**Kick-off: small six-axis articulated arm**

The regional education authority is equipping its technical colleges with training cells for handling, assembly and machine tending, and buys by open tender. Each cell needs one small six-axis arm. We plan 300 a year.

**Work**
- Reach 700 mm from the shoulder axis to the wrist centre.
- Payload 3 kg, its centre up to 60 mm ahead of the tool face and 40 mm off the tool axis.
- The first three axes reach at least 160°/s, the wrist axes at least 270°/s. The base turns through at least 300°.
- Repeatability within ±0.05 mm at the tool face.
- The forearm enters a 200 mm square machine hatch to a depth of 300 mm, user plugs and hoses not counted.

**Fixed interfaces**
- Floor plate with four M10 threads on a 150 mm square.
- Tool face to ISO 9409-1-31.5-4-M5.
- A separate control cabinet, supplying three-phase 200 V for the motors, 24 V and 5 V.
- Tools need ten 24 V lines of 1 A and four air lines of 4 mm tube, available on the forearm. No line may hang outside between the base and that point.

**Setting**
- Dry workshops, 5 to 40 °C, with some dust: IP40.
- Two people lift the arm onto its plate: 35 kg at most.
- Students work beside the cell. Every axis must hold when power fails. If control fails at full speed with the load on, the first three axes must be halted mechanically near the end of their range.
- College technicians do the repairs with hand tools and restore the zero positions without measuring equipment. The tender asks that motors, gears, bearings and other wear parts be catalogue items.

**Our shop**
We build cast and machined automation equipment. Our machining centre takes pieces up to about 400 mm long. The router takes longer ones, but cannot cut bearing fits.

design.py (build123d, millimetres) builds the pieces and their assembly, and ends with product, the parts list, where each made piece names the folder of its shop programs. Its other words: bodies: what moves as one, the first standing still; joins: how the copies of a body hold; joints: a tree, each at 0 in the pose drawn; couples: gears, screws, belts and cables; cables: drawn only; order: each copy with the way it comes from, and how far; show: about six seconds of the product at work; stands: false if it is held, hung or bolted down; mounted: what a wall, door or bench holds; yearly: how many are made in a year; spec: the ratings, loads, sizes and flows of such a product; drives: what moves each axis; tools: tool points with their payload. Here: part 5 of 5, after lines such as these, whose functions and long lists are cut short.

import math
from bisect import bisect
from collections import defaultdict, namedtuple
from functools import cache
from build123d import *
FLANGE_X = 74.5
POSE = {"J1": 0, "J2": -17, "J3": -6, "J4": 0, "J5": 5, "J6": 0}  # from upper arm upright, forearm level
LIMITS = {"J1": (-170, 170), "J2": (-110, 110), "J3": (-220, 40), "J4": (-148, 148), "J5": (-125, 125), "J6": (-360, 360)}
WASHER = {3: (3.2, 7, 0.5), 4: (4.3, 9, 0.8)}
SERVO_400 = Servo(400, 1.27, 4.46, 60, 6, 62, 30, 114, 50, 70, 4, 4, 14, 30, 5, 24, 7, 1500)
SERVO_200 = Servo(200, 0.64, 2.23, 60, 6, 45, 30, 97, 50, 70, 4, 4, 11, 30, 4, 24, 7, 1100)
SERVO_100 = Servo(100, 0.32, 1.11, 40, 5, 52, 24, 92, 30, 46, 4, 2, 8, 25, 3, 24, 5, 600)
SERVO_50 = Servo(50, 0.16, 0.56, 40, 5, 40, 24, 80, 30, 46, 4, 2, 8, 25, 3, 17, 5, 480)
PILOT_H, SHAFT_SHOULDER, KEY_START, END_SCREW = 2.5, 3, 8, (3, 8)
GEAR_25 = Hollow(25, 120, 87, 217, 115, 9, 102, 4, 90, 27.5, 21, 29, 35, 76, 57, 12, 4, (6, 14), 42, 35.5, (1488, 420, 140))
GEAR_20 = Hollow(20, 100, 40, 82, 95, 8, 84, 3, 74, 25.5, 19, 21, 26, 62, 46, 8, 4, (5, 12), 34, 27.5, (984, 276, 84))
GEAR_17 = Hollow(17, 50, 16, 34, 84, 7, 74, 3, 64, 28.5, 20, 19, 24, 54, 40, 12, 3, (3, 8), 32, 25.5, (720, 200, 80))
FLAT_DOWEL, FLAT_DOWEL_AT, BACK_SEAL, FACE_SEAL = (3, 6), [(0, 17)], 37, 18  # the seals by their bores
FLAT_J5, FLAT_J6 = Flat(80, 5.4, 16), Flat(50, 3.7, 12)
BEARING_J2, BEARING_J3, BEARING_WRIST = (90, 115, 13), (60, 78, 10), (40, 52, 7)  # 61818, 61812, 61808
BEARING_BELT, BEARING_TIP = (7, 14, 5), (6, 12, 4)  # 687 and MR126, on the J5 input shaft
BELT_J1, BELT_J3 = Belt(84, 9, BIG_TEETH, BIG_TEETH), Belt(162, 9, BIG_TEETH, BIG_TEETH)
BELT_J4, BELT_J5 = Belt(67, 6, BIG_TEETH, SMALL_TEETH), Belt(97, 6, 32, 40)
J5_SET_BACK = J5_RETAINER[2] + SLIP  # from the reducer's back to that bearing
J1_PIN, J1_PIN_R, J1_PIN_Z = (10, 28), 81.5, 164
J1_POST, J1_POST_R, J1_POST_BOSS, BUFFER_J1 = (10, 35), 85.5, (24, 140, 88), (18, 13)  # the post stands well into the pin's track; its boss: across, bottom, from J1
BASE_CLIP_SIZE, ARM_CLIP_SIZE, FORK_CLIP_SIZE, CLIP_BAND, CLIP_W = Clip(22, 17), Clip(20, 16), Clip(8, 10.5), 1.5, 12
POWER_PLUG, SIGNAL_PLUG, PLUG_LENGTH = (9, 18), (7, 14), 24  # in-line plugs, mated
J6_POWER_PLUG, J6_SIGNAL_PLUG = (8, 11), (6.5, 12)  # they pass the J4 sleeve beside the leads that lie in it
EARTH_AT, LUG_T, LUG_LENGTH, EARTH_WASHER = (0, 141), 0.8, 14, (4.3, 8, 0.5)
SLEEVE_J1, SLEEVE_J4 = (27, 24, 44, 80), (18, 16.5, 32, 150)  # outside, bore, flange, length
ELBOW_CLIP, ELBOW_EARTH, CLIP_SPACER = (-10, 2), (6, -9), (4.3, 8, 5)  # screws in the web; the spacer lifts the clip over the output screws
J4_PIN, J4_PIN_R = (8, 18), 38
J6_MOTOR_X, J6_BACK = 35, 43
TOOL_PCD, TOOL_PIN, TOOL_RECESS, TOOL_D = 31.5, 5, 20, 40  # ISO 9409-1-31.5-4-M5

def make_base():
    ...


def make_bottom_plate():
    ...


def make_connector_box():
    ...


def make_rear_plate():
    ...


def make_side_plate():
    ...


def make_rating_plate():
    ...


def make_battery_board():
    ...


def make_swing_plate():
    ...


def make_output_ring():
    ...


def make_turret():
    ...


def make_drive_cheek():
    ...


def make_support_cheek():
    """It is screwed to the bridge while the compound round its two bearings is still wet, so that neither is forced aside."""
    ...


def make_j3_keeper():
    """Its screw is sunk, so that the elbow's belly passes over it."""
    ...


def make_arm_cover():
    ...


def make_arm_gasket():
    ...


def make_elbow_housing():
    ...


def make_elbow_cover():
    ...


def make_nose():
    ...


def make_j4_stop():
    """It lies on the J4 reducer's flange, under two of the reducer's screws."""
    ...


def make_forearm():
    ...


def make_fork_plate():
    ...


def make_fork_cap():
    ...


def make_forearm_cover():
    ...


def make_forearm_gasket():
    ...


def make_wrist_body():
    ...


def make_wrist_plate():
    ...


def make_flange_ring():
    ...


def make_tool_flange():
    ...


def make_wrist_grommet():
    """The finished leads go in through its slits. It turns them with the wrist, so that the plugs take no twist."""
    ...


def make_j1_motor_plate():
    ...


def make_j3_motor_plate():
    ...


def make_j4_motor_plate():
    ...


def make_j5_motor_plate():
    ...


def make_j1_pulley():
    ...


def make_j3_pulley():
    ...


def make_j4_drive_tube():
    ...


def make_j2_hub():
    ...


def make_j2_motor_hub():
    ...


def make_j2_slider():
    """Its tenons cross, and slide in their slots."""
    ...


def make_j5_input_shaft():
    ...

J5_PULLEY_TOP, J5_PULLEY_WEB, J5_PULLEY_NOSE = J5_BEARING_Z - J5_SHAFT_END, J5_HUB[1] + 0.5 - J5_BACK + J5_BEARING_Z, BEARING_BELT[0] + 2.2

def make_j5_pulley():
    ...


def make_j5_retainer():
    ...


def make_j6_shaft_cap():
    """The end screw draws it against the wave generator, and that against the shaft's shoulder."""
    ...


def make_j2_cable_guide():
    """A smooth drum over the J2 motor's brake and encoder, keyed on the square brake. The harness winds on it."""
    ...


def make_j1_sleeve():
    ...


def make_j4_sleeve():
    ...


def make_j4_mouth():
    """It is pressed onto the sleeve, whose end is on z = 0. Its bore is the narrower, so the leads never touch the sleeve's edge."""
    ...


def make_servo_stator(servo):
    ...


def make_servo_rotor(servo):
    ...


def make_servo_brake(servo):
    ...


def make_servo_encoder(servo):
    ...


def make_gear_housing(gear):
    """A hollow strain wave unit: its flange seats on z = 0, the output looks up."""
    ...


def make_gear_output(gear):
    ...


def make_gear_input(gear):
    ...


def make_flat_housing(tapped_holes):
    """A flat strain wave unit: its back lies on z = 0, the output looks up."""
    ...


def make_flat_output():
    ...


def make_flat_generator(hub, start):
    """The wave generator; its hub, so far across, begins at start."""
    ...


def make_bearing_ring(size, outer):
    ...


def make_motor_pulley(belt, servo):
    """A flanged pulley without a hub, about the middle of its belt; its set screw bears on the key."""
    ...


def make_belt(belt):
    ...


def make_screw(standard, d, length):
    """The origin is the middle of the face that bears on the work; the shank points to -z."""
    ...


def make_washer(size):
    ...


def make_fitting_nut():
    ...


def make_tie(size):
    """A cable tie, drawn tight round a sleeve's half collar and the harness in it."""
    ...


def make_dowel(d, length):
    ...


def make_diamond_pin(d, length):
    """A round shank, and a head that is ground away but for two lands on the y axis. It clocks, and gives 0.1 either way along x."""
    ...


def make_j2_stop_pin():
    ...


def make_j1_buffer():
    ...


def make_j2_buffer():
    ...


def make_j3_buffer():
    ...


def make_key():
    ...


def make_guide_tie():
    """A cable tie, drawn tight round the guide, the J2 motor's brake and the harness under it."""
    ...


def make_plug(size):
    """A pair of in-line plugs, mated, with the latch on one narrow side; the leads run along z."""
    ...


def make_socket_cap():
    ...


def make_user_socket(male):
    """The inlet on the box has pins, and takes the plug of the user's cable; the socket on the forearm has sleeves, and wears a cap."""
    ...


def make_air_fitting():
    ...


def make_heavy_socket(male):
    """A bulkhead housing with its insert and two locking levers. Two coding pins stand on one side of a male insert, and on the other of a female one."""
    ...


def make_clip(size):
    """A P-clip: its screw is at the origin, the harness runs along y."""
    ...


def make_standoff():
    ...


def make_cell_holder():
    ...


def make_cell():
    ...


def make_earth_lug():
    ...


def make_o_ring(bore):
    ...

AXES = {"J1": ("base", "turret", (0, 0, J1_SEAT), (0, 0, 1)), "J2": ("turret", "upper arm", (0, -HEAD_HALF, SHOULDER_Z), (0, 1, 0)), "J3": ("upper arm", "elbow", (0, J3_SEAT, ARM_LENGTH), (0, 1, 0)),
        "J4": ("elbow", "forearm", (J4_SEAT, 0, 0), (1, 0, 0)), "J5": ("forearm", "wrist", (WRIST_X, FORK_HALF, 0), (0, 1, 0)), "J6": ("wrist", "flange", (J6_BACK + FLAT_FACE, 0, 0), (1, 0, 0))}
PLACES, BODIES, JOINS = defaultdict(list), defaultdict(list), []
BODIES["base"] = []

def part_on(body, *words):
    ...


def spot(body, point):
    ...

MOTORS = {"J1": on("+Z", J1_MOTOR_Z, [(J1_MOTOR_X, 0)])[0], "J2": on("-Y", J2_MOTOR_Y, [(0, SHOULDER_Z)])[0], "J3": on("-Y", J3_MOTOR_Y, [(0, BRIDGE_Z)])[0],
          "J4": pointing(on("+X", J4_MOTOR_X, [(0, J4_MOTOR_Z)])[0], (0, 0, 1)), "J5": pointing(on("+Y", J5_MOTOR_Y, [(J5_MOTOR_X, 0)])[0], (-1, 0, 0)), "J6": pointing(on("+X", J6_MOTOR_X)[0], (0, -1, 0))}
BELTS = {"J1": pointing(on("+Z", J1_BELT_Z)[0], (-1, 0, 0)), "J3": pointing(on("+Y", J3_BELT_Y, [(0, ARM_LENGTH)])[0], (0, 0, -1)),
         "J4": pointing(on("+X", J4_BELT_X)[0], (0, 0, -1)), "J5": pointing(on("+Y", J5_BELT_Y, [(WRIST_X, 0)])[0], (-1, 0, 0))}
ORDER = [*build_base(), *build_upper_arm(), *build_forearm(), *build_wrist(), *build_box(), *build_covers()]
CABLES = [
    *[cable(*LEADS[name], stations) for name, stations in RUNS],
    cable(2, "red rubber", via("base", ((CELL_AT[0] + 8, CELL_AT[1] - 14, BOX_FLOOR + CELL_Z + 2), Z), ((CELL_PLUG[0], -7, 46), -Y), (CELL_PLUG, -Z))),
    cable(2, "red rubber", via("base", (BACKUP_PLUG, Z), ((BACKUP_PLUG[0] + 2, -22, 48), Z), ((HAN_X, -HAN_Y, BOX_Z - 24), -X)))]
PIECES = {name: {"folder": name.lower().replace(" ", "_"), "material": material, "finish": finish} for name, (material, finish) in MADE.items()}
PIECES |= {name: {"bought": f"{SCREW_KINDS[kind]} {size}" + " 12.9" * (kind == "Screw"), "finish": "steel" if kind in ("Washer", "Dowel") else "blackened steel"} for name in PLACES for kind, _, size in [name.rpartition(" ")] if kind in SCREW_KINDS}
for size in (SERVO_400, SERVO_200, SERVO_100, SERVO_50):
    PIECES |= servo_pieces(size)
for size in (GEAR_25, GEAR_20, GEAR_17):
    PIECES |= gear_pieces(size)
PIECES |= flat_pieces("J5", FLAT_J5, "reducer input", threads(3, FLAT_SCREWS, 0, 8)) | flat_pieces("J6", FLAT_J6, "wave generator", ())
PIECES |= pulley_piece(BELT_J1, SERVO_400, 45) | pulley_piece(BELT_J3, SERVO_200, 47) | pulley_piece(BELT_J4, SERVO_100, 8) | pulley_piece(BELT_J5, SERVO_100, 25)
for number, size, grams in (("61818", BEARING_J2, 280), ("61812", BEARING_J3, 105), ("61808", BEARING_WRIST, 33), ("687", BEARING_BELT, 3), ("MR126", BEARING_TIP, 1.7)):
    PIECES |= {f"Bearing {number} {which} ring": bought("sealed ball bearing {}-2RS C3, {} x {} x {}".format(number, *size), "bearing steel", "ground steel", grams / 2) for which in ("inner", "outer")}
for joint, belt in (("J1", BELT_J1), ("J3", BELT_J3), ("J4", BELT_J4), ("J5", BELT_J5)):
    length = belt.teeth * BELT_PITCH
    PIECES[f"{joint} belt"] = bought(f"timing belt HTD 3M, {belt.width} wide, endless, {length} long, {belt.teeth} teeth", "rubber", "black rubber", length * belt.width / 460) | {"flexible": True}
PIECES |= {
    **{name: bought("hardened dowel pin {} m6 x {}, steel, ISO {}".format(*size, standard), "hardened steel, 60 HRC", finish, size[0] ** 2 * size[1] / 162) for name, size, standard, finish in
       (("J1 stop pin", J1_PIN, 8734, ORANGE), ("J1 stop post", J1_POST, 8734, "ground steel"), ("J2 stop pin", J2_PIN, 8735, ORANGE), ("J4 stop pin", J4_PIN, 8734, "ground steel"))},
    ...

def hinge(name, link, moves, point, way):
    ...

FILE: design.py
# joint: reducer's ratio, rated and peak torque at the joint in N m, degrees a second
# The reducer sets each rating: at 70% efficiency its motor gives more, and at top speed no motor passes 5000 rpm.
RATINGS = {"J1": (GEAR_25.ratio, GEAR_25.rated, GEAR_25.peak, 245), "J2": (GEAR_25.ratio, GEAR_25.rated, GEAR_25.peak, 185), "J3": (GEAR_20.ratio, GEAR_20.rated, GEAR_20.peak, 290),
           "J4": (GEAR_17.ratio, GEAR_17.rated, GEAR_17.peak, 300), "J5": (*FLAT_J5, 460), "J6": (*FLAT_J6, 600)}
JOINTS, COUPLES, DRIVES = [], [], []
for joint, (link, moves, point, way) in AXES.items():
    ratio, rated, peak, speed = RATINGS[joint]
    feed, rotor = f"{joint} input", f"{joint} rotor" if joint in BELTS else f"{joint} input"
    JOINTS += [hinge(joint, link, moves, point, way) | {"range": [limit - POSE[joint] for limit in LIMITS[joint]]}, hinge(feed, link, feed, point, way)]
    COUPLES.append({"follows": feed, "drive": joint, "ratio": -ratio, "between": [part_on(feed, "reducer", "wave generator"), part_on(moves, "output")], "unit": True})
    if joint in BELTS:
        JOINTS.append(hinge(rotor, link, rotor, MOTORS[joint].origin, way))
        COUPLES.append({"follows": rotor, "drive": feed, "between": [part_on(rotor, "pulley"), part_on(feed, "pulley", "drive tube")], "belt": f"{joint} belt-1"})
    DRIVES.append({"joint": joint, "by": [part_on(link, "stator"), part_on(rotor, "rotor")], "rated": rated, "peak": peak, "speed": speed, "brake": True})


def reach_to(seconds, **angles):
    return {"move": {joint: angle - POSE[joint] for joint, angle in angles.items()}, "seconds": seconds}


def placed(name, piece):
    return [place * piece for place in PLACES[name]]


if __name__ == "__main__":
    assembly = Compound(children=[
        *placed("Base", make_base()),  # Base
        *placed("Bottom plate", make_bottom_plate()),  # Bottom plate
        *placed("Connector box", make_connector_box()),  # Connector box
        *placed("Rear plate", make_rear_plate()),  # Rear plate
        *placed("Side plate", make_side_plate()),  # Side plate
        *placed("Battery board", make_battery_board()),  # Battery board
        *placed("Swing plate", make_swing_plate()),  # Swing plate
        *placed("Turret", make_turret()),  # Turret
        *placed("Drive cheek", make_drive_cheek()),  # Drive cheek
        *placed("Support cheek", make_support_cheek()),  # Support cheek
        *placed("Arm cover", make_arm_cover()),  # Arm cover
        *placed("Arm gasket", make_arm_gasket()),  # Arm gasket
        *placed("Elbow housing", make_elbow_housing()),  # Elbow housing
        *placed("Elbow cover", make_elbow_cover()),  # Elbow cover
        *placed("Nose", make_nose()),  # Nose
        *placed("Forearm", make_forearm()),  # Forearm
        *placed("Fork plate", make_fork_plate()),  # Fork plate
        *placed("Fork cap", make_fork_cap()),  # Fork cap
        *placed("Forearm cover", make_forearm_cover()),  # Forearm cover
        *placed("Forearm gasket", make_forearm_gasket()),  # Forearm gasket
        *placed("Wrist body", make_wrist_body()),  # Wrist body
        *placed("Wrist plate", make_wrist_plate()),  # Wrist plate
        *placed("Flange ring", make_flange_ring()),  # Flange ring
        *placed("Tool flange", make_tool_flange()),  # Tool flange
        *placed("J1 motor plate", make_j1_motor_plate()),  # J1 motor plate
        *placed("J3 motor plate", make_j3_motor_plate()),  # J3 motor plate
        *placed("J4 motor plate", make_j4_motor_plate()),  # J4 motor plate
        *placed("J5 motor plate", make_j5_motor_plate()),  # J5 motor plate
        *placed("J1 pulley", make_j1_pulley()),  # J1 pulley
        *placed("J3 pulley", make_j3_pulley()),  # J3 pulley
        *placed("J4 drive tube", make_j4_drive_tube()),  # J4 drive tube
        *placed("J2 hub", make_j2_hub()),  # J2 hub
        *placed("J2 motor hub", make_j2_motor_hub()),  # J2 motor hub
        *placed("J2 slider", make_j2_slider()),  # J2 slider
        *placed("J1 sleeve", make_j1_sleeve()),  # J1 sleeve
        *placed("J4 sleeve", make_j4_sleeve()),  # J4 sleeve
        *placed("J2 cable guide", make_j2_cable_guide()),  # J2 cable guide
        *placed("Output ring", make_output_ring()),  # Output ring
        *placed("J5 input shaft", make_j5_input_shaft()),  # J5 input shaft
        *placed("J5 pulley", make_j5_pulley()),  # J5 pulley
        *placed("J6 shaft cap", make_j6_shaft_cap()),  # J6 shaft cap
        *placed("Wrist grommet", make_wrist_grommet()),  # Wrist grommet
        *placed("Rating plate", make_rating_plate()),  # Rating plate
        *placed("J3 keeper", make_j3_keeper()),  # J3 keeper
        *placed("J4 mouth", make_j4_mouth()),  # J4 mouth
        *placed("J5 retainer", make_j5_retainer()),  # J5 retainer
        *placed("J4 stop", make_j4_stop()),  # J4 stop
        *placed("Screw M3x16", make_screw("ISO4762", 3, 16)),  # Screw M3x16
        *placed("Screw M3x20", make_screw("ISO4762", 3, 20)),  # Screw M3x20
        *placed("Screw M4x16", make_screw("ISO4762", 4, 16)),  # Screw M4x16
        *placed("Screw M4x10", make_screw("ISO4762", 4, 10)),  # Screw M4x10
        *placed("Set screw M4x10", make_screw("ISO4026", 4, 10)),  # Set screw M4x10
        *placed("Washer M4", make_washer(WASHER[4])),  # Washer M4
        *placed("Screw M4x12", make_screw("ISO4762", 4, 12)),  # Screw M4x12
        *placed("Screw M4x8", make_screw("ISO4762", 4, 8)),  # Screw M4x8
        *placed("Screw M3x10", make_screw("ISO4762", 3, 10)),  # Screw M3x10
        *placed("Screw M5x14", make_screw("ISO4762", 5, 14)),  # Screw M5x14
        *placed("Screw M3x8", make_screw("ISO4762", 3, 8)),  # Screw M3x8
        *placed("Screw M4x14", make_screw("ISO4762", 4, 14)),  # Screw M4x14
        *placed("Set screw M4x4", make_screw("ISO4026", 4, 4)),  # Set screw M4x4
        *placed("Dowel 6x14", make_dowel(6, 14)),  # Dowel 6x14
        *placed("Diamond pin 6x14", make_diamond_pin(6, 14)),  # Diamond pin 6x14
        *placed("Diamond pin 5x12", make_diamond_pin(5, 12)),  # Diamond pin 5x12
        *placed("Diamond pin 4x10", make_diamond_pin(4, 10)),  # Diamond pin 4x10
        *placed("Diamond pin 3x8", make_diamond_pin(3, 8)),  # Diamond pin 3x8
        *placed("Diamond pin 3x6", make_diamond_pin(3, 6)),  # Diamond pin 3x6
        *placed("Screw M6x20", make_screw("ISO4762", 6, 20)),  # Screw M6x20
        *placed("Dowel 4x10", make_dowel(4, 10)),  # Dowel 4x10
        *placed("Screw M5x16", make_screw("ISO4762", 5, 16)),  # Screw M5x16
        *placed("Set screw M3x4", make_screw("ISO4026", 3, 4)),  # Set screw M3x4
        *placed("Washer M3", make_washer(WASHER[3])),  # Washer M3
        *placed("Screw M3x12", make_screw("ISO4762", 3, 12)),  # Screw M3x12
        *placed("Button screw M3x6", make_screw("ISO7380", 3, 6)),  # Button screw M3x6
        *placed("Screw M3x6", make_screw("ISO4762", 3, 6)),  # Screw M3x6
        *placed("Countersunk screw M3x10", make_screw("ISO10642", 3, 10)),  # Countersunk screw M3x10
        *placed("Screw M3x35", make_screw("ISO4762", 3, 35)),  # Screw M3x35
        *placed("Button screw M3x10", make_screw("ISO7380", 3, 10)),  # Button screw M3x10
        *placed("Screw M3x5", make_screw("ISO4762", 3, 5)),  # Screw M3x5
        *placed("Button screw M3x8", make_screw("ISO7380", 3, 8)),  # Button screw M3x8
        *placed("Button screw M4x6", make_screw("ISO7380", 4, 6)),  # Button screw M4x6
        *placed("Button screw M4x12", make_screw("ISO7380", 4, 12)),  # Button screw M4x12
        *placed("Button screw M4x8", make_screw("ISO7380", 4, 8)),  # Button screw M4x8
        *placed("Servo 400 W stator", make_servo_stator(SERVO_400)),  # Servo 400 W stator
        *placed("Servo 400 W rotor", make_servo_rotor(SERVO_400)),  # Servo 400 W rotor
        *placed("Servo 400 W brake", make_servo_brake(SERVO_400)),  # Servo 400 W brake
        *placed("Servo 400 W encoder", make_servo_encoder(SERVO_400)),  # Servo 400 W encoder
        *placed("Servo 200 W stator", make_servo_stator(SERVO_200)),  # Servo 200 W stator
        *placed("Servo 200 W rotor", make_servo_rotor(SERVO_200)),  # Servo 200 W rotor
        *placed("Servo 200 W brake", make_servo_brake(SERVO_200)),  # Servo 200 W brake
        *placed("Servo 200 W encoder", make_servo_encoder(SERVO_200)),  # Servo 200 W encoder
        *placed("Servo 100 W stator", make_servo_stator(SERVO_100)),  # Servo 100 W stator
        *placed("Servo 100 W rotor", make_servo_rotor(SERVO_100)),  # Servo 100 W rotor
        *placed("Servo 100 W brake", make_servo_brake(SERVO_100)),  # Servo 100 W brake
        *placed("Servo 100 W encoder", make_servo_encoder(SERVO_100)),  # Servo 100 W encoder
        *placed("Servo 50 W stator", make_servo_stator(SERVO_50)),  # Servo 50 W stator
        *placed("Servo 50 W rotor", make_servo_rotor(SERVO_50)),  # Servo 50 W rotor
        *placed("Servo 50 W brake", make_servo_brake(SERVO_50)),  # Servo 50 W brake

        *placed("Servo 50 W encoder", make_servo_encoder(SERVO_50)),  # Servo 50 W encoder
        *placed("Reducer 25 housing", make_gear_housing(GEAR_25)),  # Reducer 25 housing
        *placed("Reducer 25 output", make_gear_output(GEAR_25)),  # Reducer 25 output
        *placed("Reducer 25 input", make_gear_input(GEAR_25)),  # Reducer 25 input
        *placed("Reducer 20 housing", make_gear_housing(GEAR_20)),  # Reducer 20 housing
        *placed("Reducer 20 output", make_gear_output(GEAR_20)),  # Reducer 20 output
        *placed("Reducer 20 input", make_gear_input(GEAR_20)),  # Reducer 20 input
        *placed("Reducer 17 housing", make_gear_housing(GEAR_17)),  # Reducer 17 housing
        *placed("Reducer 17 output", make_gear_output(GEAR_17)),  # Reducer 17 output
        *placed("Reducer 17 input", make_gear_input(GEAR_17)),  # Reducer 17 input
        *placed("J5 reducer housing", make_flat_housing(tapped_holes=True)),  # J5 reducer housing
        *placed("J5 reducer output", make_flat_output()),  # J5 reducer output
        *placed("J5 reducer input", make_flat_generator(J5_PULLEY_NOSE, -J5_SET_BACK)),  # J5 reducer input
        *placed("J6 reducer housing", make_flat_housing(tapped_holes=False)),  # J6 reducer housing
        *placed("J6 reducer output", make_flat_output()),  # J6 reducer output
        *placed("J6 wave generator", make_flat_generator(14, J6_MOTOR_X + SHAFT_SHOULDER - J6_BACK)),  # J6 wave generator
        *placed("Pulley 48 teeth bore 14", make_motor_pulley(BELT_J1, SERVO_400)),  # Pulley 48 teeth bore 14
        *placed("Pulley 48 teeth bore 11", make_motor_pulley(BELT_J3, SERVO_200)),  # Pulley 48 teeth bore 11
        *placed("Pulley 24 teeth bore 8", make_motor_pulley(BELT_J4, SERVO_100)),  # Pulley 24 teeth bore 8
        *placed("Pulley 40 teeth bore 8", make_motor_pulley(BELT_J5, SERVO_100)),  # Pulley 40 teeth bore 8
        *placed("Bearing 61818 inner ring", make_bearing_ring(BEARING_J2, outer=False)),  # Bearing 61818 inner ring
        *placed("Bearing 61818 outer ring", make_bearing_ring(BEARING_J2, outer=True)),  # Bearing 61818 outer ring
        *placed("Bearing 61812 inner ring", make_bearing_ring(BEARING_J3, outer=False)),  # Bearing 61812 inner ring
        *placed("Bearing 61812 outer ring", make_bearing_ring(BEARING_J3, outer=True)),  # Bearing 61812 outer ring
        *placed("Bearing 61808 inner ring", make_bearing_ring(BEARING_WRIST, outer=False)),  # Bearing 61808 inner ring
        *placed("Bearing 61808 outer ring", make_bearing_ring(BEARING_WRIST, outer=True)),  # Bearing 61808 outer ring
        *placed("Bearing 687 inner ring", make_bearing_ring(BEARING_BELT, outer=False)),  # Bearing 687 inner ring
        *placed("Bearing 687 outer ring", make_bearing_ring(BEARING_BELT, outer=True)),  # Bearing 687 outer ring
        *placed("Bearing MR126 inner ring", make_bearing_ring(BEARING_TIP, outer=False)),  # Bearing MR126 inner ring
        *placed("Bearing MR126 outer ring", make_bearing_ring(BEARING_TIP, outer=True)),  # Bearing MR126 outer ring
        *placed("Key", make_key()),  # Key
        *placed("J1 belt", make_belt(BELT_J1)),  # J1 belt
        *placed("J3 belt", make_belt(BELT_J3)),  # J3 belt
        *placed("J4 belt", make_belt(BELT_J4)),  # J4 belt
        *placed("J5 belt", make_belt(BELT_J5)),  # J5 belt
        *placed("J1 stop pin", make_dowel(*J1_PIN)),  # J1 stop pin
        *placed("J1 stop post", make_dowel(*J1_POST)),  # J1 stop post
        *placed("J2 stop pin", make_j2_stop_pin()),  # J2 stop pin
        *placed("J4 stop pin", make_dowel(*J4_PIN)),  # J4 stop pin
        *placed("J1 buffer", make_j1_buffer()),  # J1 buffer
        *placed("J2 buffer", make_j2_buffer()),  # J2 buffer
        *placed("J3 buffer", make_j3_buffer()),  # J3 buffer
        *placed("User inlet", make_user_socket(male=True)),  # User inlet
        *placed("User socket", make_user_socket(male=False)),  # User socket
        *placed("Air fitting", make_air_fitting()),  # Air fitting
        *placed("Socket cap", make_socket_cap()),  # Socket cap
        *placed("Heavy duty inlet", make_heavy_socket(male=True)),  # Heavy duty inlet
        *placed("Heavy duty socket", make_heavy_socket(male=False)),  # Heavy duty socket
        *placed("Power plug", make_plug(POWER_PLUG)),  # Power plug
        *placed("Signal plug", make_plug(SIGNAL_PLUG)),  # Signal plug
        *placed("J6 power plug", make_plug(J6_POWER_PLUG)),  # J6 power plug
        *placed("J6 signal plug", make_plug(J6_SIGNAL_PLUG)),  # J6 signal plug
        *placed("Clip spacer", make_washer(CLIP_SPACER)),  # Clip spacer
        *placed("Harness clip", make_clip(BASE_CLIP_SIZE)),  # Harness clip
        *placed("Arm clip", make_clip(ARM_CLIP_SIZE)),  # Arm clip
        *placed("Fork clip", make_clip(FORK_CLIP_SIZE)),  # Fork clip
        *placed("Standoff", make_standoff()),  # Standoff
        *placed("Cell holder", make_cell_holder()),  # Cell holder
        *placed("Cell", make_cell()),  # Cell
        *placed("Fitting nut", make_fitting_nut()),  # Fitting nut
        *placed("J1 cable tie", make_tie(SLEEVE_J1)),  # J1 cable tie
        *placed("J2 cable tie", make_guide_tie()),  # J2 cable tie
        *placed("J4 cable tie", make_tie(SLEEVE_J4)),  # J4 cable tie
        *placed("Earth washer", make_washer(EARTH_WASHER)),  # Earth washer
        *placed("Earth lug", make_earth_lug()),  # Earth lug
        *placed("Flange seal", make_o_ring(TOOL_D)),  # Flange seal
        *placed("Reducer seal", make_o_ring(BACK_SEAL)),  # Reducer seal
        *placed("Output seal", make_o_ring(FACE_SEAL)),  # Output seal
        *placed("Motor seal", make_o_ring(SERVO_50.pilot)),  # Motor seal
    ])

product = {
    "name": "Six-axis articulated robot arm, 700 mm reach, 3 kg",
    "yearly": 300,
    "pieces": PIECES,
    "bodies": dict(BODIES),
    "joins": JOINS,
    "joints": JOINTS,
    "couples": COUPLES,
    "drives": DRIVES,
    "tools": [{"on": "Tool flange-1", "at": spot("flange", (FLANGE_X, 0, 0)), "payload_kg": 3}],
    # The controller stands in a cabinet of its own. Its power cable ends at the heavy-duty inlet (male), its signal cable at the socket (female); 10 A a pin, and neither fits the other.
    # 200 V three-phase, from one servo drive an axis, by the inlet and a power lead of thin-wall ETFE cores (U, V, W for each motor, and earth):
    #   J1 and J2 2.8 A, peak 9.8 A, 0.5 mm2; J3 1.6 A, peak 5.6 A, and J4 1.1 A, peak 3.9 A, 0.3 mm2; J5 1.1 A, peak 3.9 A, and J6 0.6 A, peak 2.1 A, 0.2 mm2.
    #   The arm lead has eleven cores of 1.15 mm in its 6 mm, the wrist lead ten of 1 mm in its 5 mm.
    # 24 V, 1.8 A, from the cabinet's supply through each drive's brake output: six spring brakes of 0.3 A, by 0.2 mm2 cores in the power leads; J5 and J6 share a return.
    # 5 V, 0.9 A, from the drives, by the signal socket: six encoders of 0.15 A, by screened leads with a supply pair, a battery pair, and a data pair for each encoder.
    #   The screen has a way of its own in every plug.
    # 3.6 V, 0.4 mA, from the cell through the battery board to the signal socket, where the six battery pairs join it: keeps the turn counts.
    # Earth: 1.5 mm2 from the inlet to a screw of its own on the rear plate, and on across every joint to such screws in the support cheek, the elbow, the forearm and the wrist plate:
    #   2.3 m and 0.03 ohm to the wrist. Each power lead also earths its motor's frame; that of J2 earths the turret, at 0.02 ohm.
    # The cabinet holds the fuses of these rails; on the battery board a diode stops charging and 100 ohms hold a short to 35 mA.
    # Tool: twelve cores of 24 V, 1 A, and four 4 mm air tubes, from the side plate to the pad on the forearm.
    # The plugs in the box and the support cheek, the ring terminals and the push-in fittings part the harness so that a J1 or J4 belt passes over its end.
    # J6 has its own leads from the cheek to a pair of plugs under the near forearm cover. The finished leads pass the J4 sleeve one by one: the user lead from the front,
    #   then the J6 and J5 leads and the earth wire from the elbow, and the tubes last.
    # The stop buttons and the enabling switch are the cabinet's: on two channels they cut the drives and the 24 V, and all six brakes close.
    "cables": CABLES,
    "order": ORDER,
    "show": [
        reach_to(1.2, J1=-70, J2=25, J3=0, J4=0, J5=65, J6=-90),
        reach_to(0.6, J2=45, J3=10, J5=35),
        reach_to(0.6, J2=15, J3=-10, J5=85),
        reach_to(1.6, J1=105, J2=10, J3=-25, J4=100, J5=-60, J6=180),
        reach_to(0.9, J2=50, J3=-5, J4=0, J5=45, J6=270),
        reach_to(1.4, **POSE)],
    "stands": False,
    "mounted": ["Base-1"],
    "spec": {"grams": 30000, "volts": 200, "ip": 40, "mates": [["Tool flange-1", f"PCD {TOOL_PCD}"], ["Base-1", "holes 150"]]},
}
